Hi, the fish farmers we work with lose stock when the water turns bad overnight, and nobody wants to wade out with a meter. I'd like a floating water quality monitor that drives itself between spots on a pond and sends readings over the farm's Wi-Fi. It should measure oxygen, pH and surface temperature, plus temperature at any depth down to 1.5 m. The oxygen and pH electrodes are the standard kind, 12 mm by 120 mm with a 16 mm head. We'd build about five a year.

One person carries it over a narrow footbridge and lays it in a pickup, so keep it under 8 kg, 2 m long and 450 mm wide. It must stand by itself on firm ground. The banks are shallow, so it may draw 150 mm at most. It should make 0.5 m/s, moving about five minutes in each hour, and run ten hours on a charge. Gusts reach 10 m/s. Leave room for 0.5 kg of extra kit on the deck's centre line and 0.2 kg more on the deep sensor. There are roots and old nets down there: a snag mustn't pull it under, even with the power off, and neither may a leak. Electronics need IP65. Ashore people will grab whatever carries the deep sensor, so allow 55 N downward there.

We have a general workshop with welding, a lathe, a mill, saws and a wood router. Nearby firms do sheet metal, casting, moulding, resin and nylon printing, and circuit boards, and the plumbing, electrical and fastener wholesalers deliver next day.

## Design

## What the pond asks for

The loaded craft must float up to 0.7 kg of extras at shallow draught. Four cases size it:

- **Side gust.** 10 m/s gives 61 Pa. On about 0.12 m² of side area, with a drag factor of 1.2 and a 0.2 m lever, that is 1.8 N m of roll.
- **Snagged sensor.** Its pull acts well forward and lowers the bow.
- **Hand ashore.** 55 N down on the sensor's support.
- **Moving.** About 0.014 m² of frontal area under water at 0.5 m/s gives 1.8 N of drag, say 2 N with skin friction.

## Choosing the layout

| Question | Chosen | Rejected, and why |
|---|---|---|
| Hull | Two sealed pipes | One round pipe: its metacentre is on its own axis, far below the weight, so it capsizes. Moulded floats: a tool for five craft a year. |
| Pipe | 60 mm outside | 48 mm: 1,810 mm² x 1,576 mm x 2 = 5.7 litres fully sunk, and fittings and underwater parts add less than 1: too little for 7.7 kg. 76 mm: at least a quarter more plastic in the pontoons. |
| Steering | Two thrusters, unequal thrust | One thruster and a rudder: a rudder does nothing at rest. |
| Deep temperature | One sensor on a winch | A fixed 1.5 m string: it drags along the bottom near the banks. |
| Snag protection | Slip clutch at the drum | Motor current limit only: a self-locking worm gives no line back with the power off. |

## A frame from plumbing fittings

The pontoon axes are 305 mm apart. At each of four tees a post steps down through a reducer to a 42 mm cross pipe. The fittings stand almost mouth to mouth, with gaps of 1 and 2 mm, so the cross pipe's 222 mm above the pontoon is about the lowest they allow. That matters, because weight aloft costs stability.

At 7.0 kg the water stands about 10 mm above the pontoon axis. The pipes displace 2,000 mm² x 1,576 mm x 2 = 6.3 litres, and fittings and underwater parts the rest. Freeboard is 20 mm. The spare volume in one pontoon, 1.3 litres, acts over 305 mm for about 3.9 N m. Allowing for the height of the weight and for the loads, I estimate 2.6 N m of greatest righting moment, against the gust's 1.8.

Rigid foam rods fill the pontoons and their upturned ends, so a leak should let in about 0.3 litres a side. No frame pipe is drilled. Four skegs carry the craft ashore and resist sideways drift.

## Keeping the deck light

The tray hangs between the cross pipes, held by four saddles. Its deck is 4 mm plywood in grooved pine, with a 105 x 160 mm window under each box. Two stock ABS boxes separate the sensor electronics from battery and thruster power. The battery lies on its box's floor.

## Thrusters

Each is a sealed 12 V, 20 W motor with a directly driven 50 mm propeller in a guard ring. Moving takes 2 N x 0.5 m/s = 1 W of thrust power. At 20% efficiency that is 2.5 W per shaft, or 0.007 N m at 3,500 rpm; the motor is rated at 0.03 N m. Its own bearings take the thrust of about 1 N. The motor sits in a cradle on a leg tube, clamped in a bracket on the aft post, so its depth is adjustable. The ring clears the ground by 33 mm.

## A winch that lets go

A 1.6 mm cable lies on the drum in five layers of four turns. Two turns stay on; the other 18, at a mean radius of 17.9 mm, give 2.0 m. From its hoisted height the sensor reaches 1.83 m under water.

The clutch slips at 0.09 N m within 10%. Lifting the sensor and 0.2 kg takes 2.5 N x 20.3 mm = 0.051 N m, below the clutch's least 0.081. The gear motor can give 0.4. While line is left on the drum, the greatest pull is 0.099 N m / 14.8 mm = 6.7 N, which lowers the bow by about 10 mm. A pull of 20 N would put it under.

A slack arm on the cable detects the bottom, a reed switch marks the top, and magnets in the drum count its turns behind the clutch, so slip is counted too.

The 55 N hand load, at the jib's tip, gives about 28 MPa in the aluminium jib plates, which yield at 190, and 12 MPa in the nylon lug behind them, which bears about 45. It acts 253 mm ahead of the fore batten, with the bearer 40 mm behind, so each of the two shelf screws there pulls 201 N, of some 700 that the pine holds. The shelf sees about 9 MPa of plywood's 30, the bearer, pushed up with 348 N, about 10 MPa of the 18 for C18 pine, and the screws under the winch about 50 N each.

## Materials and processes at five a year

| Pieces | Material, process | What it asks of the shape |
|---|---|---|
| Pontoon, post and cross pipes, end stubs | PVC pipe, sawn | Square cuts; fittings' shoulders set positions |
| Thruster legs, probe guards | PVC conduit, sawn, jig-drilled | Plain cross holes |
| End caps, leg caps, guard plugs | PVC, turned | Round, worked from bar |
| Deck, bow shelf | Plywood, routed | Flat, rounded corners |
| Rails, battens, bearers | Pine, sawn, routed | Straight grooves and rebates |
| Saddles, jib plates, battery strap | Aluminium 5052-H32, laser-cut; saddles rolled | Constant 2 mm sheet |
| Skegs, thruster brackets, cradles, propellers, winch housings, drum, slack arm, fairlead, probe holder, clips, chassis | PA12, powder-printed | Open pockets, play at seats |
| Sheave | Acetal, turned | Reamed bore |
| Propeller adapters, jib spacers, sinker | Stainless 316, turned | Bar sizes |
| Battery pad | Foam, cut | Flat |
| Two circuit boards | FR4, ordered | Four screw holes each |

No piece needs its own mould. Pipe fittings, boxes, motors, clutch, slip ring, electrodes, battery, connectors and fasteners are bought.

## Power and leads

The battery holds 14.4 V x 5.3 Ah = 76 Wh. Monitoring takes about 2 W. Two 20 W thrusters for five minutes an hour add 3.3 W. I budget 6 W, or 60 Wh in ten hours. Full load is 2 x 1.7 + 1.1 = 4.5 A, behind a 6.3 A fuse and a main switch that cuts every drive.

Leads run outside the frame pipes, most of them to sealed plugs on the boxes. The hoisting cable reaches its fixed lead through a sealed slip ring in the drum.

## Building and servicing it

Cement one pontoon, add the two arches, then the other pontoon. Clamp on the tray, fit the boxes, then clip on thrusters and probes. The winch is built on the bench, screwed to the bow shelf and fitted with it. The battery goes in last, before the lids. Thrusters, probes and boxes come off with hand tools; the cemented frame does not.

## Check against the brief

The model that follows doesn't yet have the changes asked for in the snag row and among the weak spots, which must be in it before it is released for building.

| Target | Verdict |
|---|---|
| Under 8 kg | Met on estimate: 7.0 kg; weigh the first |
| 2 m x 450 mm | Met: 1,738 x 386 mm, over the surface sensor's clip |
| Draught 150 mm | Met on estimate: 125 mm, 129 with both loads |
| Temperature to 1.5 m | Met: 1.83 m |
| Surface temperature | Met: sensor's tip 32 mm under water |
| Standard electrodes | Met: bores of 12.6 and 16.4 mm for stem and head, tips 100 mm under water |
| Stands on firm ground | Met: probe guards clear it by 11 mm |
| Room for extra kit | Met for flat kit: 135 mm of deck behind the boxes, under the leads, which leave 14 mm of height near the aft batten and 47 mm under the plugs. Ask the buyer how tall the kit is; more height means moving the leads |
| 0.5 m/s | To be tested |
| Ten hours | Met on estimate: 60 of 76 Wh |
| 10 m/s gust, extra loads | To be tested: 2.6 against 1.8 N m |
| Snag, power on or off | 6.7 N at most while line is left on the drum; missed with all of it out, where the clutch can't limit the pull. There the cable's end, leads included, must pull free of the drum above 6.7 N but well short of 20 N, and be slim enough to run out through the fairlead's 3 mm eye; both are to be tested, and each release may cost a sensor and its cable |
| Leak | To be tested by flooding |
| IP65 electronics | Drilled boxes to be tested. The winch motor is only sheltered, where an encoder would miss IP65, so it comes without one: the drum's four magnets give the depth alone, in coarser steps of up to 2π x 20.3 mm / 4 = 32 mm |
| 55 N ashore | Met by calculation: the bearer comes closest, at 10 of 18 MPa |
| Wi-Fi | Range to be tested |
| Drives itself between spots | To be tested: a satellite receiver with a compass gives place and heading |

**Weak spots still open.** The craft doesn't right itself. Even without the extra loads, a 1 kg bird on the rail would leave only roughly 0.9 N m of righting moment, half of what the gust takes. The rails must get spikes against birds. On soft mud the skegs can sink past their 11 mm; if the farmers will stand it there, the soles must be broader. The winch is only sheltered from rain, not sealed; if spray reaches its motor in a hose test, a sealed motor must replace it. Pontoons further apart would be steadier: the width limit leaves room for 60 mm more, for about 30 g of cross pipe aloft.

design.py (build123d, millimetres) builds the pieces and their assembly, and ends with product, the parts list, where each made piece names the folder of its shop programs. Its other words: bodies: what moves as one, the first standing still; joins: how the copies of a body hold; joints: a tree, each at 0 in the pose drawn; holds_by: the pair that keeps a setting, or hand, or load; stops: copies that meet at the end of a range; couples: gears, screws, belts and cables; cables: drawn only; order: each copy with the way it comes from, and how far; show: about six seconds of the product at work; in_place: wound, tied or threaded where it sits; carries: the load of its use; yearly: how many are made in a year; spec: the ratings, loads, sizes and flows of such a product; drives: what moves each axis; tools: tool points with their payload. Part 1 of 4:

FILE: design.py
"""Floating pond water quality monitor: a catamaran of drain pipe with two thrusters and a probe winch.

The bow is at -x, port at -y. z = 0 is the sole of the skegs.
"""

import math

from build123d import *


# Pipe frame
AXIS_Z = 115  # pontoon axis; the water stands about 10 above it
POST_X, POST_Y = 260, 152.5
KNEE_X, KNEE_ANGLE = 788, 45  # where the ends turn up
ARCH_Z = AXIS_Z + 222  # cross pipe axis
PIPE_D, ARCH_D = 60, 42  # 2 inch and 1 1/4 inch PVC pipe
PIPE_WALL = 1.3  # class D drain pipe
CEMENT = 0.2  # play of a cemented socket
SOCKET_OD, FITTING_OD, SOCKET_DEPTH = 66, 63, 25
TEE_REACH, KNEE_REACH = 59, 43  # centre to mouth
REDUCER_Z, REDUCER_STEP, REDUCER_H = 60, 48, 100
REDUCER_DEPTHS = (40, 35)  # large and small socket
ELBOW_REACH, ELBOW_DEPTH, ELBOW_OD, ELBOW_BODY = 60, 30, 49, 47
CAP_D, CAP_H, CAP_EDGE, CAP_DIMPLE = 66, 24, 9, (16, 2)
CAP_Z = 20  # from the elbow's mouth
CAP_SOCKET, CAP_HOLLOW_D, CAP_HOLLOW_Z = 17, 50, 19.5  # it is cemented over its stub
FOAM_D = 57  # rigid closed-cell rod fills pontoons and stubs, so that a leak lets in 0.3 litres a side at most
TEE_STOP, KNEE_STOP, ELBOW_STOP = TEE_REACH - SOCKET_DEPTH, KNEE_REACH - SOCKET_DEPTH, ELBOW_REACH - ELBOW_DEPTH
ARCH_NIPPLE_Z = AXIS_Z + REDUCER_Z + REDUCER_H - REDUCER_DEPTHS[1]
MIDDLE_PIPE = 2 * (POST_X - TEE_STOP)
END_PIPE = KNEE_X - KNEE_STOP - POST_X - TEE_STOP
END_STUB = SOCKET_DEPTH + CAP_Z + CAP_SOCKET
FOAM_L = KNEE_X - KNEE_STOP - POST_X  # three lengths fill a pontoon from elbow to elbow
POST_NIPPLE = REDUCER_Z + REDUCER_DEPTHS[0] - TEE_STOP
ARCH_NIPPLE = ARCH_Z - ELBOW_STOP - ARCH_NIPPLE_Z
CROSS_PIPE = 2 * (POST_Y - ELBOW_STOP)

# Skegs: they keep the round pontoons from sliding sideways, and take the ground before the propellers and probes do
SKEG_ROOT, SKEG_TIP, SKEG_RAKE = (60, 8), (36, 5), 8  # chord and thickness
SKEG_SOLE, SKEG_SADDLE, SKEG_ARM, SKEG_WALL = (50, 14, 3), (64, 20), 8, 2  # the saddle's length below and at its arms

# Deck: a wooden tray that hangs between the cross pipes
TRAY_L, TRAY_W, TRAY_H = 468, 270, ARCH_D
TRAY_Z = ARCH_Z - TRAY_H / 2
RAIL_T, BATTEN_T = 12, 18
RAIL_EDGES = (3, 6)  # radii of its lower and upper outer edge
DECK_T, DECK_LEVEL = 4, 30  # its underside above the tray's
DECK_Z = TRAY_Z + DECK_LEVEL + DECK_T
GROOVE_W, GROOVE_DEPTH, DECK_PLAY = DECK_T + 0.2, 4.5, 0.5
DECK_WINDOW, DECK_WINDOW_CORNER = (105, 160), 10  # under each box: they save weight aloft and air its floor
BEARER_X, BEARER_T = 185, 12
DRAINS, DRAIN_D = (410, 230), 6  # let rain out of the tray
BATTEN_X = (TRAY_L - BATTEN_T) / 2
BEARER_L = TRAY_W - 2 * RAIL_T
BATTEN_L = BEARER_L + 2 * GROOVE_DEPTH
DECK_L, DECK_W = TRAY_L - 2 * (BATTEN_T - GROOVE_DEPTH + DECK_PLAY), BATTEN_L - 2 * DECK_PLAY
BATTEN_SCREWS, BEARER_SCREW = (8, 20), 17  # heights in the rail
WOOD_D, WOOD_L, WOOD_PILOT, WOOD_CLEAR, WOOD_SINK, PILOT_DEPTH = 3.5, 30, 2.3, 3.8, 7.2, 23
SADDLE_Y, SADDLE_W, SADDLE_T, SADDLE_LEG, SADDLE_CORNER = 82, 20, 2, 44, 3
SADDLE_BOLT, SADDLE_SLOT = POST_X - BATTEN_X, 8.5  # the slot lets each saddle be drawn tight on its pipe
SHELF_X, SHELF_W, SHELF_T, SHELF_CORNER = (-405, -176), 124, 9, 10
SHELF_SCREW_Y = 40

# Clearance and pilot holes
M3_CLEAR, M4_CLEAR, M5_CLEAR, TAP_CLEAR, TAP_PILOT = 3.4, 4.5, 5.5, 3.2, 2.3
INSERT_D, INSERT_L, INSERT_HOLE = 5, 6, 8  # the catalogue's hole for M4; the insert's knurl melts into it
TAP_GRIP, TAP_DEPTH, TAP_SEAT = 3.5, 7, 6.4  # under a tapping screw's head, its pilot's depth, and its counterbore
PRINT_PLAY, LEAD_IN = 0.4, 0.5  # of a printed seat, and the chamfer in a bore's mouth

# Boxes: stock enclosures, which their supplier drills to order
BOX_W, BOX_L, BOX_H, LID_H, BOX_CORNER = 145, 220, 74, 14, 3
CONTROL_X, POWER_X = -142.5, 8.5
BOX_WALL, LID_SCREW_INSET, LID_THREAD = 2.5, 7, 8
PILLAR, PILLAR_R, WELL, WELL_FLOOR = (13.5, 23.5), 4, 9, 3  # each corner holds a lid screw and a fixing well, outside the seal
SEAL_INSET, SEAL_CORD, SEAL_GROOVE, TONGUE = 1.8, 2, (2.2, 3.4), (1.4, 2)  # width and height; the tongue sinks 30% into the cord
BOX_FIXING, FLOOR_BOSS_PITCH, FLOOR_BOSS_H = (131, 186), (45, 156), 9
PORT_D = 12.2  # for M12 panel parts
PORT_HIGH, PORT_LOW, LINK_X = 52, 24, 30
WINCH_PORT_Y = -10
PORT_LEAD_Y, SURFACE_LEAD_Y, STARBOARD_LEAD_Y = 10, 40, 70
FUSE_X, SWITCH_X, CONTROL_VENT_X = -2, 32, -22
SOCKET_IN, SOCKET_OUT, PLUG_D, PLUG_L, PLUG_THREAD = 8, 6, 10, 26, 6  # M8 connectors to IEC 61076-2-104
COAX_THREAD, COAX_PITCH, COAX_OUT, COAX_PLUG_Z, COAX_PLUG_L = 11.1, 0.907, 14, 8, 32  # TNC connectors, 7/16-28
CHASSIS_T, CHASSIS_CORNER, CHASSIS_RIM = 2, 4, 8  # the boards' carriers; x and y ranges of the plate, then of its windows
CONTROL_CHASSIS = [((-57, 55), (-102, 84)), ((-33, 43), (-45, 1)), ((-48, 4), (14, 27)), ((16, 47), (16, 70)), ((8, 37), (-95, -60))]
POWER_CHASSIS = [((-67, 64), (-84, 84)), ((25, 53), (-33, 70)), ((20, 57), (-70, -48)), ((-57, 11), (-4, 70))]
BOARD_Z, BOARD_T, BOARD_BOSS_D, BOARD_HOLE, BOARD_CORNER = 18, 1.6, 7, 3.2, 2
CONTROLLER_SIZE, CONTROLLER_HOLES, CONTROLLER_AT = (100, 70), (90, 60), (5, -22)
POWER_SIZE, POWER_HOLES, POWER_AT, POWER_PIN_HOLE = (48, 130), (38, 120), (39, 20), 1.7
INTERFACE_SIZE, INTERFACE_HOLES, INTERFACE_X, INTERFACE_Y = (32, 42), (25, 35), (-40, -4), 51
RECEIVER_SIZE, RECEIVER_HOLES, RECEIVER_AT = (36, 36), (30, 30), (-21, -82)
MODULE_PLUG_Y, JACK_Y, JACK_H = 14, 12, 22
BATTERY, BATTERY_X, BATTERY_Y = (75, 44, 44), -26, -43  # to port, against the weight of the probes and the winch motor
PAD_T, PAD_SQUEEZED = 6, 4
BATTERY_TOP = BOX_WALL + PAD_SQUEEZED + BATTERY[2]
PAD_SIZE, PAD_CORNER = (40, 26), 3
STRAP_HOLES, STRAP_L, STRAP_W, STRAP_T, STRAP_CORNER, STRAP_POST_D = 56, 72, 20, 2, 4, 10
BATTERY_PLUG, BATTERY_PINS = (10.2, 21, 5.2), 5  # XT30

# Plugs on the two boards: series, ways, x, y, turn
PLUG_SERIES = {"XH": (2.5, 4.9, 5.7, 9.8), "VH": (3.96, 3.9, 8.5, 16.5), "NV": (5, 5, 8.5, 17)}  # JST: pitch, ends, width, mated height
CONTROLLER_PLUGS = {
    "link": ("XH", 12, LINK_X - CONTROLLER_AT[0] - 3, 28, 0),
    "winch": ("XH", 11, -42, WINCH_PORT_Y - CONTROLLER_AT[1] - 4, 90),
    "oxygen": ("XH", 3, -30, 28, 0),
    "ph": ("XH", 3, -14, 28, 0),
    "receiver": ("XH", 6, RECEIVER_AT[0] - CONTROLLER_AT[0], -26, 0),
}
POWER_PLUGS = {
    "battery": ("NV", 2, -12, 46, 180),  # a series of its own, so that the supply fits no thruster's header
    "port": ("VH", 2, 6, PORT_LEAD_Y - POWER_AT[1], 90),
    "starboard": ("VH", 2, 6, STARBOARD_LEAD_Y - POWER_AT[1], 90),
    "surface": ("XH", 3, 18, SURFACE_LEAD_Y - POWER_AT[1], 90),
    "link": ("XH", 12, 0, -48, 0),
}

# Hose clips and the shoes that they hold against the posts
CLIP_W, CLIP_T, SHOE_R, SHOE_OFFSET, SHOE_W = 9, 0.7, 22, 15, 30
# Slit collars
COLLAR_BORE, COLLAR_SLIT, COLLAR_SCREW_R, COLLAR_GRIP = 16.1, 2, 12.5, 11
COLLAR_SEAT, COLLAR_TRAP = 6.2, 5.8  # widths of the pockets for an M3 head and its nut

LEG_R, LEG_SWING = 52, 10  # from the post's axis, and degrees aft of inboard
BRACKET_D, BRACKET_Z, BRACKET_TAPER = 34, (12, 96), (12, 4)
BRACKET_SHOE_Z, BRACKET_CLIPS, BRACKET_SCREWS = 61, (69, 85), (30, 70)  # above the pontoon axis
LEG_D, LEG_WALL, LEG_L, LEG_SEAT, LEG_SCREW = 16, 1.8, 144, 20, 12
LEG_CAP_D, LEG_CAP_H, LEG_CAP_EDGE = 24, 10, 2
LEG_CAP_SOCKET, LEG_CAP_BORE = 7, 12  # the motor's lead passes with its plug on
GROMMET_D, GROMMET_L, GROMMET_BORE, GROMMET_HEAD = 12.4, 8, 4.8, (15, 1)  # then a slit grommet grips it there
THRUSTER_Z = AXIS_Z - 52
MOTOR_D, MOTOR_X, MOTOR_NOSE = 36, (20, 82), 4
SHAFT_D, SHAFT_L, SHAFT_FLAT = 3.17, 13, 1.2  # 1/8 inch shaft
CRADLE_D, CRADLE_NOSE, CRADLE_END, CRADLE_SLIT_X, CRADLE_SCREWS = 42, 18, 74, 34, (45, 65)
LEG_SOCKET_D, LEG_SOCKET_H, LEG_SCREW_SEAT = 23, 42, 15
GUARD_X, GUARD_D, GUARD_WALL = (98, 120), 59, 2.5
STRUT_T, STRUT_ROOT, STRUT_RIB, STRUT_LAP = 4, 26, 3, 3  # each strut is 12 deep, and runs on as a rib outside the ring
ADAPTER_X, ADAPTER_D, ADAPTER_L, ADAPTER_BORE, ADAPTER_DEPTH = 88, 10, 14, 3.2, 12
STUD_D, STUD_L, STUD_THREAD, ADAPTER_CHAMFER, GRUB_Z, PIN_D, PIN_L, PIN_Z = 5, 23, 11, 0.5, 6, 2, 10, 2.5
HUB_D, HUB_L, BLADES, PROP_PITCH = 14, 14, 3, 30
BLADE = [(5, 11, 2.2), (10, 15, 1.9), (16, 19, 1.6), (21, 16, 1.4), (24.6, 7, 1.3)]  # radius, chord, thickness

WINCH_X = -349
PEDESTAL_H, PEDESTAL_LEG, PEDESTAL_TOP = 25, 8, 4
HOOD_X, HOOD_W, HOOD_TOP = (-31, 29), 52, (102, 72)
CHEEK_T, ROOF_T, TROUGH_H, DRAIN_W, DRAIN_FLOOR = 4, 3, 11, 6, 1.2
HOOD_MOUTH = (57, 4, 14)  # it centres the cover: its diameter, depth and aft end
HOOD_WINDOW_W, HOOD_WINDOW_Z = 16, (67, 85)
PEDESTAL_SCREWS, HOOD_SCREWS, COVER_SCREWS = (52, 36), (35, 20), [(-26, 31), (24, 31), (-25, 91)]
# The cable lies in five layers of four turns, so that it leans under 1.5 degrees toward the sheave and spools by itself
LINE_D, LAYERS, LAYER_TURNS, DEAD_TURNS, PROBE_TRAVEL = 1.6, 5, 4, 2, 2000  # the tip reaches 1.83 m under water
DRUM_Z, DRUM_D, DRUM_W, FLANGE_D, FLANGE_T = 53, 28, (LAYER_TURNS + 0.5) * LINE_D, 48, 2.5
BARREL_D, BARREL_Y, DRUM_CORE_D, DRUM_WEB, DRUM_SLOT = 25, (-18.5, 18), 18.6, (1, 5.5), 2
DRUM_POTTING_Y, CORE_DRAIN_Y, CORE_DRAIN_D = -4.5, -9, 2.5  # resin fills the cable's slot and covers its knot and splices; the rest of the core drains
# The keeper is a tube round the drum, closer to both flanges than half the cable, so that no loose turn leaves the spool
KEEPER_GAP, KEEPER_T, KEEPER_LAP, KEEPER_DRAIN = 0.6, 1.6, 1.5, 3
KEEPER_WINDOW = ((-27, -6), 11)  # the cable's way out between the flanges: its x range, and its sill above the drum's axis
COUNT_MAGNETS, COUNT_R, COUNT_GAP = 4, 20, 1  # magnets in the far flange pass a reed switch, which counts the drum's own turns
BUSH_BORE, BUSH_D, BUSH_L, BUSH_FLANGE, JOURNAL_PLAY, END_PLAY = 18, 20, 6, (26, 1), 0.3, 0.5
# The limiter slips at 4.4 N of pull on the full drum and 6.1 N on the empty one; 20 N would swamp the bow
SLIP_TORQUE, LIMITER_D, LIMITER_L, LIMITER_HUB, LIMITER_LUG = 0.09, 18, 14, (10, 16), (4, 3, 3)
GEARBOX, GEARBOX_NOSE, GEARBOX_HOLES = (46, 32, 22), 15, [(x, y) for x in (-9, 24) for y in (-9, 9)]
WINCH_SHAFT_D, WINCH_SHAFT_FLAT, WINCH_SHAFT_L, CAN_D, CAN_L = 6, 2.5, 18, 24.4, 43
SHROUD_WALL, SHROUD_GAP, SHROUD_Z, SHROUD_CORNER = 2.5, 1, 41, 3
RING_Y, RING_D, RING_L, ROTOR_BODY, ROTOR_D, ROTOR_L, ROTOR_TAB = -28, 12.5, 16, 8, 5, 5, (8, 2, 3)  # sealed slip ring
RING_CORD, RING_GROOVE, RING_GROOVE_Y = 2, (15.7, 2.8), -23.5  # an O-ring holds its stator softly
RING_BOSS_D, RING_WALL, RING_LEAD_D, RING_GROMMET_D = 18, 3, 2, 5  # a grommet shuts the hole for its lead
FORK_GAP, FORK_T, FORK_R = 4, 1.5, 5  # takes the rotor's tab round with 1 mm to spare, so that the slip ring carries no load
COVER_CLEAR = 3.8  # leaves it to the pilot to place the cover
JIB_T, JIB_GAP, JIB_LUG = 2, 13, ((-55, -23), (89, 104))
JIB_OUTLINE = [(-32, 88, 2), (-32, 104, 2), (-112, 101, 16), (-129, 90, 8), (-129, 66, 4), (-116, 66, 6), (-102, 76, 8), (-78, 76, 6), (-58, 88, 10)]  # x, z, radius
JIB_ROOT, SLACK_PIVOT, SHEAVE_AT = [(-38, 95), (-50, 95)], (-81, 98), (-104, 84)
SPACER_D, SPACER_BORE, SPACER_CHAMFER = 6, 3.2, 0.3
SHEAVE_D, SHEAVE_ROOT, SHEAVE_W, SHEAVE_BORE = 30, 24, JIB_GAP - 0.6, 6.2  # bends the cable at 8 diameters
SHEAVE_GROOVE, SHEAVE_FLARE = 2, 20  # across the groove's root, and the lean of its flanks
FAIRLEAD_BOLTS, FAIRLEAD_X, FAIRLEAD_Z, FAIRLEAD_GAP, EYE_D = [(-123, 71), (-123, 85)], (-127, -96), (60, 90), 0.6, 3
REED_D, REED_L, REED_Z, MAGNET, MAGNET_SUNK = 4, 16, 64, (6, 2, 5), 1  # the home switch and its ring magnet
DISC_MAGNET, MAGNET_SEAT_D, REED_WALL = (4, 1.5), 4.3, 1
# The slack arm rides on the cable with 0.06 N. The probe's 0.41 N holds it up; under about 0.1 N it falls, and its reed switch opens
SLACK_RANGE, SLACK_W, SLACK_SLOT, SLACK_HUB_D = (-10, 35), 10, 6, 9
SLACK_NOSE, RIDER_D, SLACK_EYE, SLACK_MAGNET = (18, -9), 8, (8.2, 2.4), (24.4, 2)  # from the pivot; the eye's bar: how far under the rider, and how thick
SLACK_STOP_R, SLACK_STOP_D = 8, 3  # a bar that comes down on the jib's upper edges
SINKER_D, SINKER_L, SINKER_BORE, SINKER_CONE = 12, 68, 6.2, (6, 2)
SHEATH_D, SHEATH_L, DEPTH_SHEATH_L, BOOT_L, SINKER_LIFT = 6, 80, 50, 8, 12
PROBE_TIP_Z = FAIRLEAD_Z[0] - SINKER_L - SINKER_LIFT
TERMINAL_BLOCK, TERMINAL_Y, TERMINAL_EAR = (14, 42, 13), -9, (8, TAP_GRIP)  # one screw, outside the pedestal, so that it slides out

# From the post's axis: inboard, aft, boss diameter, top, bearing of the set screw
PROBE_BOSSES = [(54, -14, 40, 44, -45), (54, 28, 34, 42, 45)]
HOLDER_Z, HOLDER_EDGE = 12, 4
HOLDER_CLIP_Z, HOLDER_SHOE_Z, HOLDER_SCREW_Z, PROBE_SEAT_Z = 45, (36, 54), 35, 30
PROBE_GRUB_L, PROBE_INSERT_R = 10, 16.5
PROBE_D, PROBE_L, PROBE_HEAD_D, PROBE_HEAD_L = 12, 120, 16, 27  # standard 12 x 120 electrode; its head stands 13 or more proud for the fingers
PROBE_GUARD_D, PROBE_GUARD_WALL, PROBE_GUARD_HOLES, PROBE_GUARD_HOLE_D = 20, 1.5, (12, 28), 8
PROBE_SLEEVE_D, PROBE_GUARD_SOCKET, PROBE_GUARD_REACH = 26, (-16, 22), 12  # the guard reaches past the tip
GUARD_PLUG_T, GUARD_PLUG_SPIGOT, GUARD_PLUG_DRAIN, GUARD_PLUG_CHAMFER = 2, 5, 3, 0.5
PROBE_GUARD_Z = PROBE_SEAT_Z - PROBE_L - PROBE_GUARD_REACH
PROBE_GUARD_L = PROBE_GUARD_SOCKET[1] - PROBE_GUARD_Z
SURFACE_R, SURFACE_BEARING, SURFACE_CLIP_Z, SURFACE_CLIP_H, SURFACE_CLIP_W = 41, -62, 36, 22, 26
CABLE_CLIP_Y, CABLE_CLIP, TIE_Y = -45, (28, 14, 15), 37
CABLE_CLIP_MOUTH, TIE_W, TIE_T, TIE_HEAD, LEAD_D = 4, 4.8, 1.2, (6, 7, 8), 3

ALONG_X, ALONG_Y, OVER = Rot(0, 90, 0), Rot(-90, 0, 0), Rot(180, 0, 0)  # turn +z to +x, +y and -z
ON_BASE = (Align.CENTER, Align.CENTER, Align.MIN)
CUT = Mode.SUBTRACT
SIDES = (-1, 1)


def rod(d, z0, z1, mode=Mode.ADD):
    """A cylinder from z0 to z1 at each current location."""
    with Locations((0, 0, z0)):
        Cylinder(d / 2, z1 - z0, align=ON_BASE, mode=mode)


def block(x, y, z, mode=Mode.ADD):
    """A box between two values along each axis at each current location."""
    with Locations((sum(x) / 2, sum(y) / 2, sum(z) / 2)):
        Box(x[1] - x[0], y[1] - y[0], z[1] - z[0], mode=mode)


def hexagon(across, z0, z1, mode=Mode.ADD):
    """A hexagonal prism from z0 to z1 at each current location."""
    corners = [(across / math.sqrt(3) * math.cos(k * math.pi / 3), across / math.sqrt(3) * math.sin(k * math.pi / 3), z0) for k in range(6)]
    add(Solid.extrude(Face(Wire.make_polygon(corners)), (0, 0, z1 - z0)), mode=mode)


def both(size):
    return (-size / 2, size / 2)


def grid(size, at=(0, 0)):
    """The four corners of a hole pattern."""
    return [(at[0] + x, at[1] + y) for x in both(size[0]) for y in both(size[1])]


def section(points):
    """A closed outline of (x, z) points, to revolve about z or extrude along y."""
    return Face(Wire.make_polygon([(x, 0, z) for x, z in points]))


def tube(d, wall, length):
    with BuildPart() as part:
        with BuildSketch():
            Circle(d / 2)
            Circle(d / 2 - wall, mode=CUT)
        extrude(amount=length)
    return part.part


def o_ring(bore, cord):
    with BuildPart() as part:
        Torus((bore + cord) / 2, cord / 2)
    return part.part


def lead_in(d, z, way):
    """A chamfer in the mouth of a bore that opens up (1) or down (-1) at z."""
    with Locations(Pos(0, 0, z) * Rot(90 + 90 * way, 0, 0)):
        Cone(d / 2 + LEAD_IN, d / 2 - LEAD_IN, 2 * LEAD_IN, align=ON_BASE, mode=CUT)


def plate(size, corner, thickness, holes=(), hole_d=0):
    with BuildPart() as part:
        with BuildSketch():
            RectangleRounded(*size, corner)
            if holes:
                with Locations(*holes):
                    Circle(hole_d / 2, mode=CUT)
        extrude(amount=thickness)
    return part.part


# Pipe frame

def make_middle_pipe():
    return tube(PIPE_D, PIPE_WALL, MIDDLE_PIPE)


def make_end_pipe():
    return tube(PIPE_D, PIPE_WALL, END_PIPE)


def make_end_stub():
    return tube(PIPE_D, PIPE_WALL, END_STUB)


def make_foam_rod(length):
    with BuildPart() as part:
        rod(FOAM_D, 0, length)
    return part.part


def make_post_nipple():
    return tube(PIPE_D, PIPE_WALL, POST_NIPPLE)


def make_arch_nipple():
    return tube(ARCH_D, PIPE_WALL, ARCH_NIPPLE)


def make_cross_pipe():
    return tube(ARCH_D, PIPE_WALL, CROSS_PIPE)


def make_tee():
    mouths = [Rot(0, a, 0) for a in (-90, 0, 90)]
    with BuildPart() as part:
        with Locations(ALONG_X):
            rod(FITTING_OD, -TEE_STOP, TEE_STOP)
        rod(FITTING_OD - 1, 0, TEE_STOP)
        with Locations(*mouths):
            rod(SOCKET_OD, TEE_STOP - 0.5, TEE_REACH)
            rod(PIPE_D + CEMENT, TEE_STOP, TEE_REACH, CUT)
        with Locations(ALONG_X):
            rod(PIPE_D - 2 * PIPE_WALL, -TEE_STOP, TEE_STOP, CUT)
        rod(PIPE_D - 2 * PIPE_WALL - 1, 0, TEE_STOP, CUT)
    return part.part


def elbow(pipe_d, body_d, socket_d, stop, reach, angle):
    """A bend whose axes meet at the origin: one socket opens to -x, the other turns up by angle."""
    radius = stop / math.tan(math.radians(angle / 2))
    with BuildPart() as part:
        with BuildSketch(Plane.YZ.offset(-stop)):
            Circle(body_d / 2)
            Circle(pipe_d / 2 - PIPE_WALL, mode=CUT)
        revolve(axis=Axis((-stop, 0, radius), (0, -1, 0)), revolution_arc=angle)
        with Locations(Rot(0, -90, 0), Rot(0, 90 - angle, 0)):
            rod(socket_d, stop, reach)
            rod(pipe_d - 2 * PIPE_WALL, stop, reach, CUT)
            rod(pipe_d + CEMENT, stop + 1, reach, CUT)
    return part.part


def make_end_elbow():
    return elbow(PIPE_D, FITTING_OD, SOCKET_OD, KNEE_STOP - 1, KNEE_REACH, KNEE_ANGLE)


def make_top_elbow():
    return elbow(ARCH_D, ELBOW_BODY, ELBOW_OD, ELBOW_STOP - 1, ELBOW_REACH, 90)


def make_reducer():
    large, small = (PIPE_D + CEMENT) / 2, (ARCH_D + CEMENT) / 2
    low, high = REDUCER_DEPTHS[0], REDUCER_H - REDUCER_DEPTHS[1]
    with BuildPart() as part:
        revolve(section([
            (large, 0), (SOCKET_OD / 2, 0), (SOCKET_OD / 2, REDUCER_STEP), (ELBOW_BODY / 2, REDUCER_STEP + 4), (ELBOW_BODY / 2, REDUCER_H),
            (small, REDUCER_H), (small, high), (small - 2, high), (small - 2, REDUCER_STEP + 1), (large - 2, REDUCER_STEP - 3), (large - 2, low), (large, low),
        ]), Axis.Z)
    return part.part


def make_end_cap():
    with BuildPart() as part:
        rod(CAP_D, 0, CAP_H)
        fillet(part.edges().sort_by(Axis.Z)[-1], CAP_EDGE)
        rod(PIPE_D + CEMENT, 0, CAP_SOCKET, CUT)
        lead_in(PIPE_D + CEMENT, 0, -1)
        rod(CAP_HOLLOW_D, 0, CAP_HOLLOW_Z, CUT)
        rod(CAP_DIMPLE[0], CAP_H - CAP_DIMPLE[1], CAP_H, CUT)
    return part.part


def make_skeg():
    """The origin is the tee's centre. The saddle lies between the tee's sockets, and its arms beside the branch."""
    seat, (below, arms), (sole_l, sole_w, sole_t) = (FITTING_OD + CEMENT) / 2, SKEG_SADDLE, SKEG_SOLE
    outside = seat + SKEG_WALL
    with BuildPart() as part:
        with BuildSketch(Plane.YZ):
            Circle(outside)
            Rectangle(2 * outside, outside, align=(Align.CENTER, Align.MIN))
        extrude(amount=below / 2, both=True)
        extrude(section([(-below / 2, -outside - 1), (below / 2, -outside - 1), (arms / 2, SKEG_ARM), (-arms / 2, SKEG_ARM)]), outside + 1, both=True, mode=Mode.INTERSECT)
        for (chord, thickness), x, z in ((SKEG_ROOT, 0, -seat), (SKEG_TIP, SKEG_RAKE, sole_t - AXIS_Z)):
            with BuildSketch(Plane.XY.offset(z)):
                with Locations((x, 0)):
                    Ellipse(chord / 2, thickness / 2)
        loft()
        with BuildSketch(Plane.XY.offset(-AXIS_Z)):
            with Locations((SKEG_RAKE, 0)):
                SlotOverall(sole_l, sole_w)
        extrude(amount=sole_t)
        fillet(part.edges().group_by(Axis.Z)[0], sole_t / 2)
        with Locations(ALONG_X):
            rod(2 * seat, *both(below), CUT)
        block(both(below), both(2 * seat), (0, SKEG_ARM), CUT)
    return part.part


# Deck

RAIL_HOLES = [(s * BATTEN_X, z) for s in SIDES for z in BATTEN_SCREWS] + [(s * BEARER_X, BEARER_SCREW) for s in SIDES]
DECK_HOLES = grid(BOX_FIXING, (CONTROL_X, 0)) + grid(BOX_FIXING, (POWER_X, 0))
SHELF_HOLES = [(-x, s * SHELF_SCREW_Y) for x in (BATTEN_X, BEARER_X) for s in SIDES]
PEDESTAL_X = sum(HOOD_X) / 2
PEDESTAL_HOLES = grid(PEDESTAL_SCREWS, (WINCH_X + PEDESTAL_X, 0))
TERMINAL_HOLE_Y = -(TERMINAL_BLOCK[1] + TERMINAL_EAR[0]) / 2
TERMINAL_PILOT = (WINCH_X, TERMINAL_Y + TERMINAL_HOLE_Y)


def countersunk(clear, head, depth):
    """A countersunk hole from z = 0 down to depth at each current location."""
    rod(clear, -depth, 0, CUT)
    with Locations((0, 0, -head / 2)):
        Cone(0, head / 2, head / 2, align=ON_BASE, mode=CUT)


def make_rail():
    """Its outer face is y = 0."""
    with BuildPart() as part:
        block(both(TRAY_L), (0, RAIL_T), (0, TRAY_H))
        for z, radius in zip((0, TRAY_H), RAIL_EDGES):
            fillet(part.edges().sort_by_distance((0, 0, z))[0], radius)
        block(both(TRAY_L), (RAIL_T - GROOVE_DEPTH, RAIL_T), (DECK_LEVEL, DECK_LEVEL + GROOVE_W), CUT)
        with Locations(*[(s * BATTEN_X, 0, 0) for s in SIDES]):
            block(both(BATTEN_T), (RAIL_T - GROOVE_DEPTH, RAIL_T), (0, TRAY_H), CUT)
        with Locations(*[Pos(x, 0, z) * Rot(90, 0, 0) for x, z in RAIL_HOLES]):
            countersunk(WOOD_CLEAR, WOOD_SINK, RAIL_T)
    return part.part


def cross_timber(length, thickness, height, end_screws, carries_shelf):
    """A timber along x with pilot holes in its ends, and underneath if the shelf is screwed to it."""
    with BuildPart() as part:
        block(both(length), both(thickness), (0, height))
        with Locations(*[Pos(s * length / 2, 0, z) * Rot(0, -90 * s, 0) for s in SIDES for z in end_screws]):
            rod(WOOD_PILOT, 0, PILOT_DEPTH, CUT)
        if carries_shelf:
            with Locations(*[(s * SHELF_SCREW_Y, 0, 0) for s in SIDES]):
                rod(WOOD_PILOT, 0, PILOT_DEPTH, CUT)
    return part.part


def batten(carries_shelf):
    """Its groove faces +y."""
    with BuildPart() as part:
        add(cross_timber(BATTEN_L, BATTEN_T, TRAY_H, BATTEN_SCREWS, carries_shelf))
        block(both(BATTEN_L), (BATTEN_T / 2 - GROOVE_DEPTH, BATTEN_T / 2), (DECK_LEVEL, DECK_LEVEL + GROOVE_W), CUT)
        with Locations(*[(s * SADDLE_Y, 0, 0) for s in SIDES]):
            rod(M5_CLEAR, 0, TRAY_H, CUT)
    return part.part


def make_fore_batten():
    return batten(True)


def make_aft_batten():
    return batten(False)


def make_fore_bearer():
    return cross_timber(BEARER_L, BEARER_T, DECK_LEVEL, [BEARER_SCREW], True)


def make_aft_bearer():
    return cross_timber(BEARER_L, BEARER_T, DECK_LEVEL, [BEARER_SCREW], False)


def make_deck():
    with BuildPart() as part:
        add(plate((DECK_L, DECK_W), 2, DECK_T, DECK_HOLES, M4_CLEAR))
        with Locations(*grid(DRAINS)):
            rod(DRAIN_D, 0, DECK_T, CUT)
        with BuildSketch():
            with Locations((CONTROL_X, 0), (POWER_X, 0)):
                RectangleRounded(*DECK_WINDOW, DECK_WINDOW_CORNER)
        extrude(amount=DECK_T, mode=CUT)
    return part.part


def make_shelf():
    """Its top is z = 0, and x is the product's."""
    with BuildPart() as part:
        with BuildSketch():
            with Locations((sum(SHELF_X) / 2, 0)):
                RectangleRounded(SHELF_X[1] - SHELF_X[0], SHELF_W, SHELF_CORNER)
        extrude(amount=-SHELF_T)
        with Locations(*[Pos(x, y, -SHELF_T) * OVER for x, y in SHELF_HOLES + PEDESTAL_HOLES]):
            countersunk(WOOD_CLEAR, WOOD_SINK, SHELF_T)
        with Locations(TERMINAL_PILOT):
            rod(TAP_PILOT, -SHELF_T, 0, CUT)
    return part.part


def make_saddle():
    """A U of strip round the cross pipe, which lies along y; its legs point to +x."""
    with BuildPart() as part:
        with BuildSketch(Plane.XZ):
            Circle(ARCH_D / 2 + SADDLE_T)
            Rectangle(SADDLE_LEG, ARCH_D + 2 * SADDLE_T, align=(Align.MIN, Align.CENTER))
            Circle(ARCH_D / 2, mode=CUT)
            Rectangle(SADDLE_LEG, ARCH_D, align=(Align.MIN, Align.CENTER), mode=CUT)
        extrude(amount=SADDLE_W / 2, both=True)
        fillet(part.edges().filter_by(Axis.Z).group_by(Axis.X)[-1], SADDLE_CORNER)
        with BuildSketch():
            with Locations((SADDLE_BOLT, 0)):
                SlotOverall(SADDLE_SLOT, M5_CLEAR)
        extrude(amount=ARCH_D, both=True, mode=CUT)
    return part.part


# Boxes

LID_SCREWS = grid((BOX_W - 2 * LID_SCREW_INSET, BOX_L - 2 * LID_SCREW_INSET))
FLOOR_BOSSES = [(k * FLOOR_BOSS_PITCH[0], y) for k in (-1, 0, 1) for y in both(FLOOR_BOSS_PITCH[1])]
STRAP_POSTS = [(BATTERY_X, BATTERY_Y + y) for y in both(STRAP_HOLES)]


def far_wall(x, z):
    return Pos(x, BOX_L / 2, z) * ALONG_Y


def end_wall(side, y):
    return Pos(side * BOX_W / 2, y, PORT_HIGH) * Rot(0, 90 * side, 0)


# Holes in the walls; z points out of the box
WINCH_PORT, SURFACE_PORT = end_wall(-1, WINCH_PORT_Y), end_wall(1, SURFACE_LEAD_Y)
LINK_PORTS = [far_wall(x, PORT_HIGH) for x in (LINK_X, -LINK_X)]
COAX_PORTS = [far_wall(x, PORT_HIGH) for x in INTERFACE_X]
THRUSTER_PORTS = [end_wall(1, y) for y in (PORT_LEAD_Y, STARBOARD_LEAD_Y)]
CONTROL_VENT, POWER_VENT = far_wall(CONTROL_VENT_X, PORT_LOW), far_wall(-LINK_X, PORT_LOW)
FUSE_PORT, CHARGE_PORT, SWITCH_PORT = far_wall(FUSE_X, PORT_HIGH), far_wall(FUSE_X, PORT_LOW), far_wall(SWITCH_X, PORT_HIGH)
CONTROL_BOSSES = [*grid(CONTROLLER_HOLES, CONTROLLER_AT), *grid(RECEIVER_HOLES, RECEIVER_AT), *[p for x in INTERFACE_X for p in grid(INTERFACE_HOLES, (x, INTERFACE_Y))]]
POWER_BOSSES = grid(POWER_HOLES, POWER_AT)


def seal_outline(grow):
    """The area within the lid seal's centre line, grown by so much. The line passes inside the corner pillars."""
    inset = SEAL_INSET - grow
    with BuildSketch() as sketch:
        Rectangle(BOX_W - 2 * inset, BOX_L - 2 * inset)
        with Locations(*grid((BOX_W, BOX_L))):
            RectangleRounded(2 * (PILLAR[0] - grow), 2 * (PILLAR[1] - grow), PILLAR_R - grow, mode=CUT)
        fillet([v for v in sketch.vertices() if min(BOX_W / 2 - abs(v.X), BOX_L / 2 - abs(v.Y)) < inset + 0.01], BOX_CORNER + grow)
    return sketch.sketch


def seal_band(width):
    return seal_outline(width / 2) - seal_outline(-width / 2)


def housing(ports):
    with BuildPart() as part:
        add(plate((BOX_W, BOX_L), BOX_CORNER, BOX_H))
        extrude(Pos(0, 0, BOX_H) * seal_band(TONGUE[0]), TONGUE[1])
        extrude(Pos(0, 0, BOX_WALL) * seal_outline(SEAL_INSET - BOX_WALL), BOX_H - BOX_WALL, mode=CUT)
        with Locations(*LID_SCREWS):
            rod(4, BOX_H - LID_THREAD, BOX_H, CUT)
            add(plate((WELL, WELL), 2, BOX_H - LID_THREAD - BOX_WALL), mode=CUT)
        with Locations(*grid(BOX_FIXING)):
            rod(M4_CLEAR, 0, WELL_FLOOR, CUT)
            add(Pos(0, 0, WELL_FLOOR) * plate((WELL, WELL), 2, BOX_H), mode=CUT)
        with Locations(*FLOOR_BOSSES):
            rod(BOARD_BOSS_D, BOX_WALL, FLOOR_BOSS_H)
            rod(TAP_PILOT, FLOOR_BOSS_H - TAP_DEPTH, FLOOR_BOSS_H, CUT)
        with Locations(*ports):
            rod(PORT_D, -BOX_WALL, 0, CUT)
    return part.part


def make_control_box():
    return housing([WINCH_PORT, LINK_PORTS[0], *COAX_PORTS, CONTROL_VENT])


def make_power_box():
    return housing([LINK_PORTS[1], *THRUSTER_PORTS, SURFACE_PORT, POWER_VENT, FUSE_PORT, CHARGE_PORT, SWITCH_PORT])


def make_lid():
    with BuildPart() as part:
        add(plate((BOX_W, BOX_L), BOX_CORNER, LID_H))
        chamfer(part.edges().group_by(Axis.Z)[-1], 1)
        extrude(seal_outline(-SEAL_INSET), LID_H - BOX_WALL, mode=CUT)
        extrude(seal_band(SEAL_GROOVE[0]), SEAL_GROOVE[1], mode=CUT)
        with Locations(*[(x, y, LID_H) for x, y in LID_SCREWS]):
            countersunk(M4_CLEAR, 9.2, LID_H)
    return part.part


def make_lid_gasket():
    with BuildPart() as part:
        extrude(seal_band(SEAL_CORD), SEAL_CORD)
    return part.part


def chassis(areas, bosses):
    """A plate on the box's floor bosses, with windows and a boss under each board screw. The origin is the box's."""
    with BuildPart() as part:
        with BuildSketch(Plane.XY.offset(FLOOR_BOSS_H)):
            for k, (x, y) in enumerate(areas):
                with Locations((sum(x) / 2, sum(y) / 2)):
                    RectangleRounded(x[1] - x[0], y[1] - y[0], CHASSIS_CORNER, mode=CUT if k else Mode.ADD)
        extrude(amount=CHASSIS_T)
        with Locations(*[(x, y, FLOOR_BOSS_H) for x, y in FLOOR_BOSSES]):
            rod(BOARD_BOSS_D, 0, TAP_GRIP)
            rod(TAP_CLEAR, 0, TAP_GRIP, CUT)
        with Locations(*bosses):
            rod(BOARD_BOSS_D, FLOOR_BOSS_H, BOARD_Z)
            rod(TAP_PILOT, FLOOR_BOSS_H, BOARD_Z, CUT)
    return part.part


def make_control_chassis():
    return chassis(CONTROL_CHASSIS, CONTROL_BOSSES)


def make_power_chassis():
    """The battery lies on the box's floor, in a rimmed window between the strap's posts."""
    width, length = BATTERY[0] + 1, BATTERY[1] + 1
    with BuildPart() as part:
        add(chassis(POWER_CHASSIS, POWER_BOSSES))
        with Locations((BATTERY_X, BATTERY_Y, FLOOR_BOSS_H)):
            block(both(width + 2 * BOX_WALL), both(length + 2 * BOX_WALL), (0, CHASSIS_RIM))
            block(both(width), both(length), (0, CHASSIS_RIM), CUT)
        with Locations(*STRAP_POSTS):
            rod(STRAP_POST_D, FLOOR_BOSS_H, BATTERY_TOP)
            rod(INSERT_D, BATTERY_TOP - INSERT_HOLE, BATTERY_TOP, CUT)
    return part.part


def make_battery_pad():
    return plate(PAD_SIZE, PAD_CORNER, PAD_T)


def make_battery_strap():
    return plate((STRAP_W, STRAP_L), STRAP_CORNER, STRAP_T, [(0, y) for y in both(STRAP_HOLES)], M4_CLEAR)


def make_controller_board():
    return plate(CONTROLLER_SIZE, BOARD_CORNER, BOARD_T, grid(CONTROLLER_HOLES), BOARD_HOLE)


def make_power_board():
    with BuildPart() as part:
        add(plate(POWER_SIZE, BOARD_CORNER, BOARD_T, grid(POWER_HOLES), BOARD_HOLE))
        for use in ("battery", "port", "starboard"):
            series, ways, x, y, turn = POWER_PLUGS[use]
            with Locations(Pos(x, y, 0) * Rot(0, 0, turn)):
                with GridLocations(PLUG_SERIES[series][0], 0, ways, 1):
                    rod(POWER_PIN_HOLE, 0, BOARD_T, CUT)
    return part.part


def make_plug(series, ways):
    """A keyed JST header with its plug in it."""
    pitch, ends, width, height = PLUG_SERIES[series]
    length = (ways - 1) * pitch + ends
    with BuildPart() as part:
        block(both(length), both(width), (0, 0.7 * height))
        block(both(length - 1.6), both(width - 1.6), (0, height))
        block(both(3), (0, width / 2), (0, height))
    return part.part


def make_probe_interface():
    with BuildPart() as part:
        add(plate(INTERFACE_SIZE, BOARD_CORNER, BOARD_T, grid(INTERFACE_HOLES), BOARD_HOLE))
        with Locations((0, JACK_Y, 0)):  # upright SMA jack with its plug on
            rod(6.4, BOARD_T, 8)
            hexagon(8, 8, 16)
            rod(4.4, 16, JACK_H)
        block((-13, -1), (-7, 3), (BOARD_T, 8))  # isolating converter
        block((4, 10), (-6, 2), (BOARD_T, 3.4))  # amplifier
        with Locations((0, -MODULE_PLUG_Y, BOARD_T)):
            add(make_plug("XH", 3))
    return part.part


def make_satellite_receiver():
    with BuildPart() as part:
        add(plate(RECEIVER_SIZE, BOARD_CORNER, BOARD_T, grid(RECEIVER_HOLES), BOARD_HOLE))
        block(both(18), both(18), (BOARD_T, 6))  # patch antenna
        with Locations(*[(x, -MODULE_PLUG_Y, BOARD_T) for x in both(10)]):  # compass and gyro
            block(both(3), both(3), (0, 1))
        with Locations((0, MODULE_PLUG_Y, BOARD_T)):
            add(make_plug("XH", 6))
    return part.part


def make_battery():
    with BuildPart() as part:
        Box(*BATTERY, align=ON_BASE)
        fillet(part.edges().filter_by(Axis.X), 8)
    return part.part


def make_battery_plug():
    with BuildPart() as part:
        Box(*BATTERY_PLUG, align=ON_BASE)
        chamfer(part.edges().filter_by(Axis.Y).group_by(Axis.X)[-1], 1.5)  # the key
    return part.part


def make_lead_socket():
    """z = 0 is the outside of the wall."""
    with BuildPart() as part:
        rod(12, -SOCKET_IN, 0)
        hexagon(15, 0, 3)
        rod(11, 3, SOCKET_OUT)
        rod(8, SOCKET_OUT - PLUG_THREAD - 2, SOCKET_OUT, CUT)
    return part.part


def make_lead_plug():
    with BuildPart() as part:
        r = PLUG_D / 2
        revolve(section([(0, 0), (r, 0), (r, 7), (r - 0.5, 7), (r - 0.5, 18), (r - 1.5, PLUG_L), (0, PLUG_L)]), Axis.Z)
        rod(8, -PLUG_THREAD, 0)
    return part.part


def make_coaxial_socket():
    """z = 0 is the outside of the wall."""
    with BuildPart() as part:
        rod(12, -SOCKET_IN, 0)
        hexagon(16, 0, 3)
        rod(COAX_THREAD, 3, COAX_OUT)
    return part.part


def make_coaxial_plug():
    with BuildPart() as part:
        revolve(section([(0, 0), (7.3, 0), (7.3, 12), (5, 12), (5, 20), (2.8, COAX_PLUG_L), (0, COAX_PLUG_L)]), Axis.Z)
        rod(COAX_THREAD, 0, COAX_OUT - COAX_PLUG_Z, CUT)
    return part.part


def make_vent():
    with BuildPart() as part:
        rod(12, -8, 0)
        hexagon(17, 0, 3)
        rod(15, 3, 7)
        rod(6, -8, 4, CUT)
    return part.part


def make_fuse_holder():
    with BuildPart() as part:
        rod(16, 0, 3)
        rod(13, 3, 11)
        rod(12, -12, 0)
        rod(10.5, -29, -12)
        block(both(4), both(0.8), (-35, -29))  # end terminal
        block((4, 5.8), both(4), (-28, -22))  # side terminal
    return part.part


def make_charge_socket():
    with BuildPart() as part:
        rod(16, 0, 2)
        rod(14, 2, 8)  # sealing cap
        rod(12, -15, 0)
        with Locations(*[(x, 0, 0) for x in both(6)]):
            block(both(0.8), both(3), (-20, -15))
    return part.part


def make_main_switch():
    """z = 0 is the outside of the wall."""
    with BuildPart() as part:
        block(both(16), both(28), (-BOX_WALL - 18, -BOX_WALL))
        rod(12, -BOX_WALL, 7)
        rod(5, 7, 22)
        with Locations(*[(0, y, 0) for y in both(16)]):
            block(both(6.3), both(0.8), (-BOX_WALL - 25, -BOX_WALL - 18))
    return part.part


def make_switch_boot():
    with BuildPart() as part:
        hexagon(16, 0, 6)
        revolve(section([(0, 6), (7.5, 6), (7.5, 9), (4, 15), (4, 23), (2.5, 25), (0, 25)]), Axis.Z)
        rod(12, 0, 8, CUT)
        rod(5.4, 0, 23, CUT)
    return part.part


# Clamps

def band_outline(large, small, offset):
    """What a taut band encloses round two circles of these radii, the smaller so far along +x."""
    lean = math.acos((large - small) / offset)
    with BuildSketch() as sketch:
        with BuildLine():
            back = ThreePointArc((large * math.cos(lean), large * math.sin(lean)), (-large, 0), (large * math.cos(lean), -large * math.sin(lean)))
            front = ThreePointArc((offset + small * math.cos(lean), -small * math.sin(lean)), (offset + small, 0), (offset + small * math.cos(lean), small * math.sin(lean)))
            Line(back @ 1, front @ 0)
            Line(front @ 1, back @ 0)
        make_face()
    return sketch.sketch


def clip_outline(grow):
    """What a hose clip goes round: the post, and a shoe on its +x side."""
    return band_outline(SOCKET_OD / 2 + grow, SHOE_R + grow, SHOE_OFFSET)


def make_hose_clip():
    with BuildPart() as part:
        extrude(clip_outline(CLIP_T) - clip_outline(0), CLIP_W / 2, both=True)
        with Locations(Pos(0, SOCKET_OD / 2 + 4, 0) * ALONG_X):  # worm housing and screw
            rod(7.4, -7, 7)
            hexagon(6, -12, -7)
    return part.part


def shoe(reach, z, clips):
    """The seat on a post, with a tunnel for each hose clip."""
    block((SOCKET_OD / 2 - 6, reach), both(SHOE_W), z)
    rod(SOCKET_OD, *z, CUT)
    for height in clips:
        extrude(Pos(0, 0, height) * (clip_outline(2) - clip_outline(0)), CLIP_W / 2 + 0.5, both=True, mode=CUT)


def collar(d, z, screws):
    """Slits a bore on its +x side, with a screw seat at -y and a nut trap at +y for each height. Both pockets are open to +x."""
    block((0, d / 2 + 1), both(COLLAR_SLIT), z, CUT)
    seat, trap = (-d / 2, -COLLAR_GRIP / 2), (COLLAR_GRIP / 2, d / 2)
    with Locations(*[Pos(COLLAR_SCREW_R, 0, height) * ALONG_Y for height in screws]):
        rod(M3_CLEAR, *both(d), CUT)
        rod(COLLAR_SEAT, *seat, CUT)
        block((0, d / 2), both(COLLAR_SEAT), seat, CUT)
        hexagon(COLLAR_TRAP, *trap, CUT)
        block((0, d / 2), both(COLLAR_TRAP), trap, CUT)


# Thrusters

def make_thruster_bracket():
    """The origin is on the post's axis, level with the pontoon's."""
    with BuildPart() as part:
        with Locations((LEG_R, 0, 0)):
            rod(BRACKET_D, *BRACKET_Z)
        chamfer(part.edges().sort_by(Axis.Z)[0], 2)
        chamfer(part.edges().sort_by(Axis.Z)[-1], *BRACKET_TAPER, reference=part.faces().filter_by(GeomType.CYLINDER)[0])
        shoe(LEG_R - 9, (BRACKET_SHOE_Z, BRACKET_Z[1] - 3), BRACKET_CLIPS)
        with Locations((LEG_R, 0, 0)):
            rod(COLLAR_BORE, *BRACKET_Z, CUT)
            lead_in(COLLAR_BORE, BRACKET_Z[0], -1)
            collar(BRACKET_D, BRACKET_Z, BRACKET_SCREWS)
    return part.part


def make_thruster_leg():
    with BuildPart() as part:
        add(tube(LEG_D, LEG_WALL, LEG_L))
        with Locations(Pos(0, 0, LEG_SCREW) * ALONG_X):
            rod(TAP_CLEAR, -LEG_D, 0, CUT)
    return part.part


def make_leg_cap():
    with BuildPart() as part:
        rod(LEG_CAP_D, 0, LEG_CAP_H)
        fillet(part.edges().sort_by(Axis.Z)[-1], LEG_CAP_EDGE)
        rod(LEG_D + CEMENT, 0, LEG_CAP_SOCKET, CUT)
        lead_in(LEG_D + CEMENT, 0, -1)
        rod(LEG_CAP_BORE, 0, LEG_CAP_H, CUT)
    return part.part


def grommet(d, length, bore, head):
    with BuildPart() as part:
        rod(d, -length, 0)
        chamfer(part.edges().sort_by(Axis.Z)[0], d / 12)
        rod(head[0], 0, head[1])
        rod(bore, -length, head[1], CUT)
    return part.part


def make_leg_grommet():
    return grommet(GROMMET_D, GROMMET_L, GROMMET_BORE, GROMMET_HEAD)


CRADLE_SCREW_Z = -CRADLE_D / 2 - 3.5

def make_motor_cradle():
    """The motor's axis is x and the leg's is z."""
    r, guard = CRADLE_D / 2, GUARD_D / 2
    with BuildPart() as part:
        with BuildSketch():
            with Locations((MOTOR_X[0] - 6, 0)):
                Ellipse(CRADLE_NOSE + MOTOR_X[0] - 6, r)
                Rectangle(CRADLE_END - MOTOR_X[0] + 6, CRADLE_D, align=(Align.MIN, Align.CENTER))
            split(bisect_by=Plane.ZX)
        revolve(axis=Axis.X)
        rod(LEG_SOCKET_D, 0, LEG_SOCKET_H)
        with Locations(ALONG_X):
            rod(GUARD_D, *GUARD_X)
            rod(GUARD_D - 2 * GUARD_WALL, *GUARD_X, CUT)
        strut = section([
            (CRADLE_END - STRUT_ROOT, r - 1), (GUARD_X[0] + STRUT_LAP, r - 1), (GUARD_X[0] + STRUT_LAP, guard - 1), (GUARD_X[1], guard - 1),
            (GUARD_X[0] + STRUT_LAP, guard + STRUT_RIB), (CRADLE_END, guard + STRUT_RIB)])
        for turn in range(0, 360, 120):
            extrude(Rot(turn, 0, 0) * strut, STRUT_T / 2, both=True)
        block((CRADLE_SLIT_X, CRADLE_END), both(COLLAR_GRIP), (CRADLE_SCREW_Z - 5, -r + 2))  # clamp lugs
        with Locations(ALONG_X):
            rod(MOTOR_D + PRINT_PLAY, MOTOR_X[0], CRADLE_END, CUT)
            lead_in(MOTOR_D + PRINT_PLAY, CRADLE_END, 1)
            rod(MOTOR_D - 8, -3, MOTOR_X[0], CUT)  # room for the cable's bend
        block((CRADLE_SLIT_X, CRADLE_END), both(COLLAR_SLIT), (-guard - 2, 0), CUT)
        block((CRADLE_SLIT_X, CRADLE_SLIT_X + COLLAR_SLIT), both(GUARD_D), (-guard - 2, 0), CUT)
        with Locations(*[Pos(x, 0, CRADLE_SCREW_Z) * ALONG_Y for x in CRADLE_SCREWS]):
            rod(M3_CLEAR, *both(COLLAR_GRIP), CUT)
        rod(LEG_D + PRINT_PLAY, LEG_SEAT, LEG_SOCKET_H, CUT)
        lead_in(LEG_D + PRINT_PLAY, LEG_SOCKET_H, 1)
        rod(LEG_D - 2 * LEG_WALL, 0, LEG_SEAT, CUT)
        with Locations(Pos(0, 0, LEG_SEAT + LEG_SCREW) * ALONG_X):
            rod(8, -LEG_SCREW_SEAT, -LEG_SOCKET_D / 2 + 2)  # for the screw whose tip clocks the leg
            rod(TAP_PILOT, -LEG_SOCKET_D, 0, CUT)
    return part.part


def make_thruster_motor():
    with BuildPart() as part:
        length = MOTOR_X[1] - MOTOR_X[0]
        rod(MOTOR_D, 0, length)
        chamfer(part.edges().filter_by(GeomType.CIRCLE), 1)
        rod(14, length, length + MOTOR_NOSE)  # lip seal housing
        rod(SHAFT_D + 0.06, 10, length + MOTOR_NOSE, CUT)
    return part.part


def make_thruster_shaft():
    """z = 0 is the face of the seal housing."""
    with BuildPart() as part:
        rod(SHAFT_D, -50, SHAFT_L)
        block((SHAFT_FLAT, SHAFT_D), both(SHAFT_D), (3, SHAFT_L), CUT)
    return part.part


def make_propeller_adapter():
    with BuildPart() as part:
        rod(ADAPTER_D, 0, ADAPTER_L)
        chamfer(part.edges().sort_by(Axis.Z)[0], ADAPTER_CHAMFER)
        rod(STUD_D, ADAPTER_L, ADAPTER_L + STUD_L)
        chamfer(part.edges().sort_by(Axis.Z)[-1], ADAPTER_CHAMFER)
        rod(ADAPTER_BORE, 0, ADAPTER_DEPTH, CUT)
        with Locations(Pos(0, 0, GRUB_Z) * ALONG_X):
            rod(3, 0, ADAPTER_D, CUT)
        with Locations(Pos(0, 0, ADAPTER_L + PIN_Z) * ALONG_X):
            rod(PIN_D, *both(ADAPTER_D), CUT)
    return part.part


def make_starboard_propeller():
    """Right-handed; the slot in its hub takes the drive pin."""
    with BuildPart() as blade:
        for radius, chord, thickness in BLADE:
            with BuildSketch(Plane.YZ.offset(radius)):
                with Locations((0, HUB_L / 2)):
                    SlotOverall(chord, thickness, rotation=math.degrees(math.atan(PROP_PITCH / (2 * math.pi * radius))))
        loft()
    with BuildPart() as part:
        rod(HUB_D, 0, HUB_L)
        chamfer(part.edges().sort_by(Axis.Z)[-1], 1)
        with PolarLocations(0, BLADES, 30):
            add(blade.part)
        rod(STUD_D + PRINT_PLAY, 0, HUB_L, CUT)
        block(both(PIN_L + 0.6), both(PIN_D + PRINT_PLAY), (0, PIN_Z + PIN_D), CUT)
    return part.part


def make_port_propeller():
    with BuildPart() as part:
        add(make_starboard_propeller())
        mirror(about=Plane.XZ, mode=Mode.REPLACE)
    return part.part


# Winch

HOOD_OUTLINE = [(HOOD_X[0], PEDESTAL_H), (HOOD_X[1], PEDESTAL_H), (HOOD_X[1], HOOD_TOP[1]), (HOOD_X[0], HOOD_TOP[0])]
HOOD_INSIDE = HOOD_W / 2 - CHEEK_T
WINCH_LEAD_Y, WINCH_LEAD_Z = 6, 8  # where the cables enter the pedestal
LAYER_R = [(DRUM_D + LINE_D) / 2 + k * LINE_D * math.cos(math.radians(30)) for k in range(LAYERS)]
WORKING_TURNS = [r for r in LAYER_R for _ in range(LAYER_TURNS)][DEAD_TURNS:]
DRUM_R, SHEAVE_R = sum(WORKING_TURNS) / len(WORKING_TURNS), (SHEAVE_ROOT + LINE_D) / 2
LINE_X = SHEAVE_AT[0] - SHEAVE_R
RIDER_AT, RIDER_R = [p + v for p, v in zip(SLACK_PIVOT, SLACK_NOSE)], (RIDER_D + LINE_D) / 2
FLANGE_Y = DRUM_W / 2 + FLANGE_T  # its outer face
KEEPER_BORE = FLANGE_D + 2 * KEEPER_GAP
KEEPER_D = KEEPER_BORE + 2 * KEEPER_T
COUNT_REED_Y = FLANGE_Y + COUNT_GAP + REED_WALL
SLACK_REED_X, SLACK_REED_Z = JIB_LUG[0][0] + REED_WALL, SLACK_PIVOT[1] + SLACK_MAGNET[1]
TURNS_Y = [(k + 0.5) * LINE_D - DRUM_W / 2 for k in range(LAYER_TURNS)]  # of the first and the last layer
BUSH_Y = BARREL_Y[0] - BUSH_FLANGE[1]
SHROUD_SCREWS = COVER_SCREWS[::2]


def make_winch_pedestal():
    with BuildPart() as part:
        block(HOOD_X, both(HOOD_W), (0, PEDESTAL_H))
        fillet(part.edges().filter_by(Axis.Z), 2)
        block((HOOD_X[0] + PEDESTAL_LEG, HOOD_X[1] - PEDESTAL_LEG), both(HOOD_W), (0, PEDESTAL_H - PEDESTAL_TOP), CUT)
        with Locations(*grid(PEDESTAL_SCREWS, (PEDESTAL_X, 0))):
            rod(2.7, 0, PILOT_DEPTH, CUT)
        with Locations(*grid(HOOD_SCREWS)):
            rod(TAP_CLEAR, 0, PEDESTAL_H, CUT)
            rod(TAP_SEAT, 0, PEDESTAL_H - TAP_GRIP, CUT)
        with Locations(Pos(0, WINCH_LEAD_Y, WINCH_LEAD_Z) * ALONG_X):
            rod(9, *HOOD_X, CUT)
    return part.part
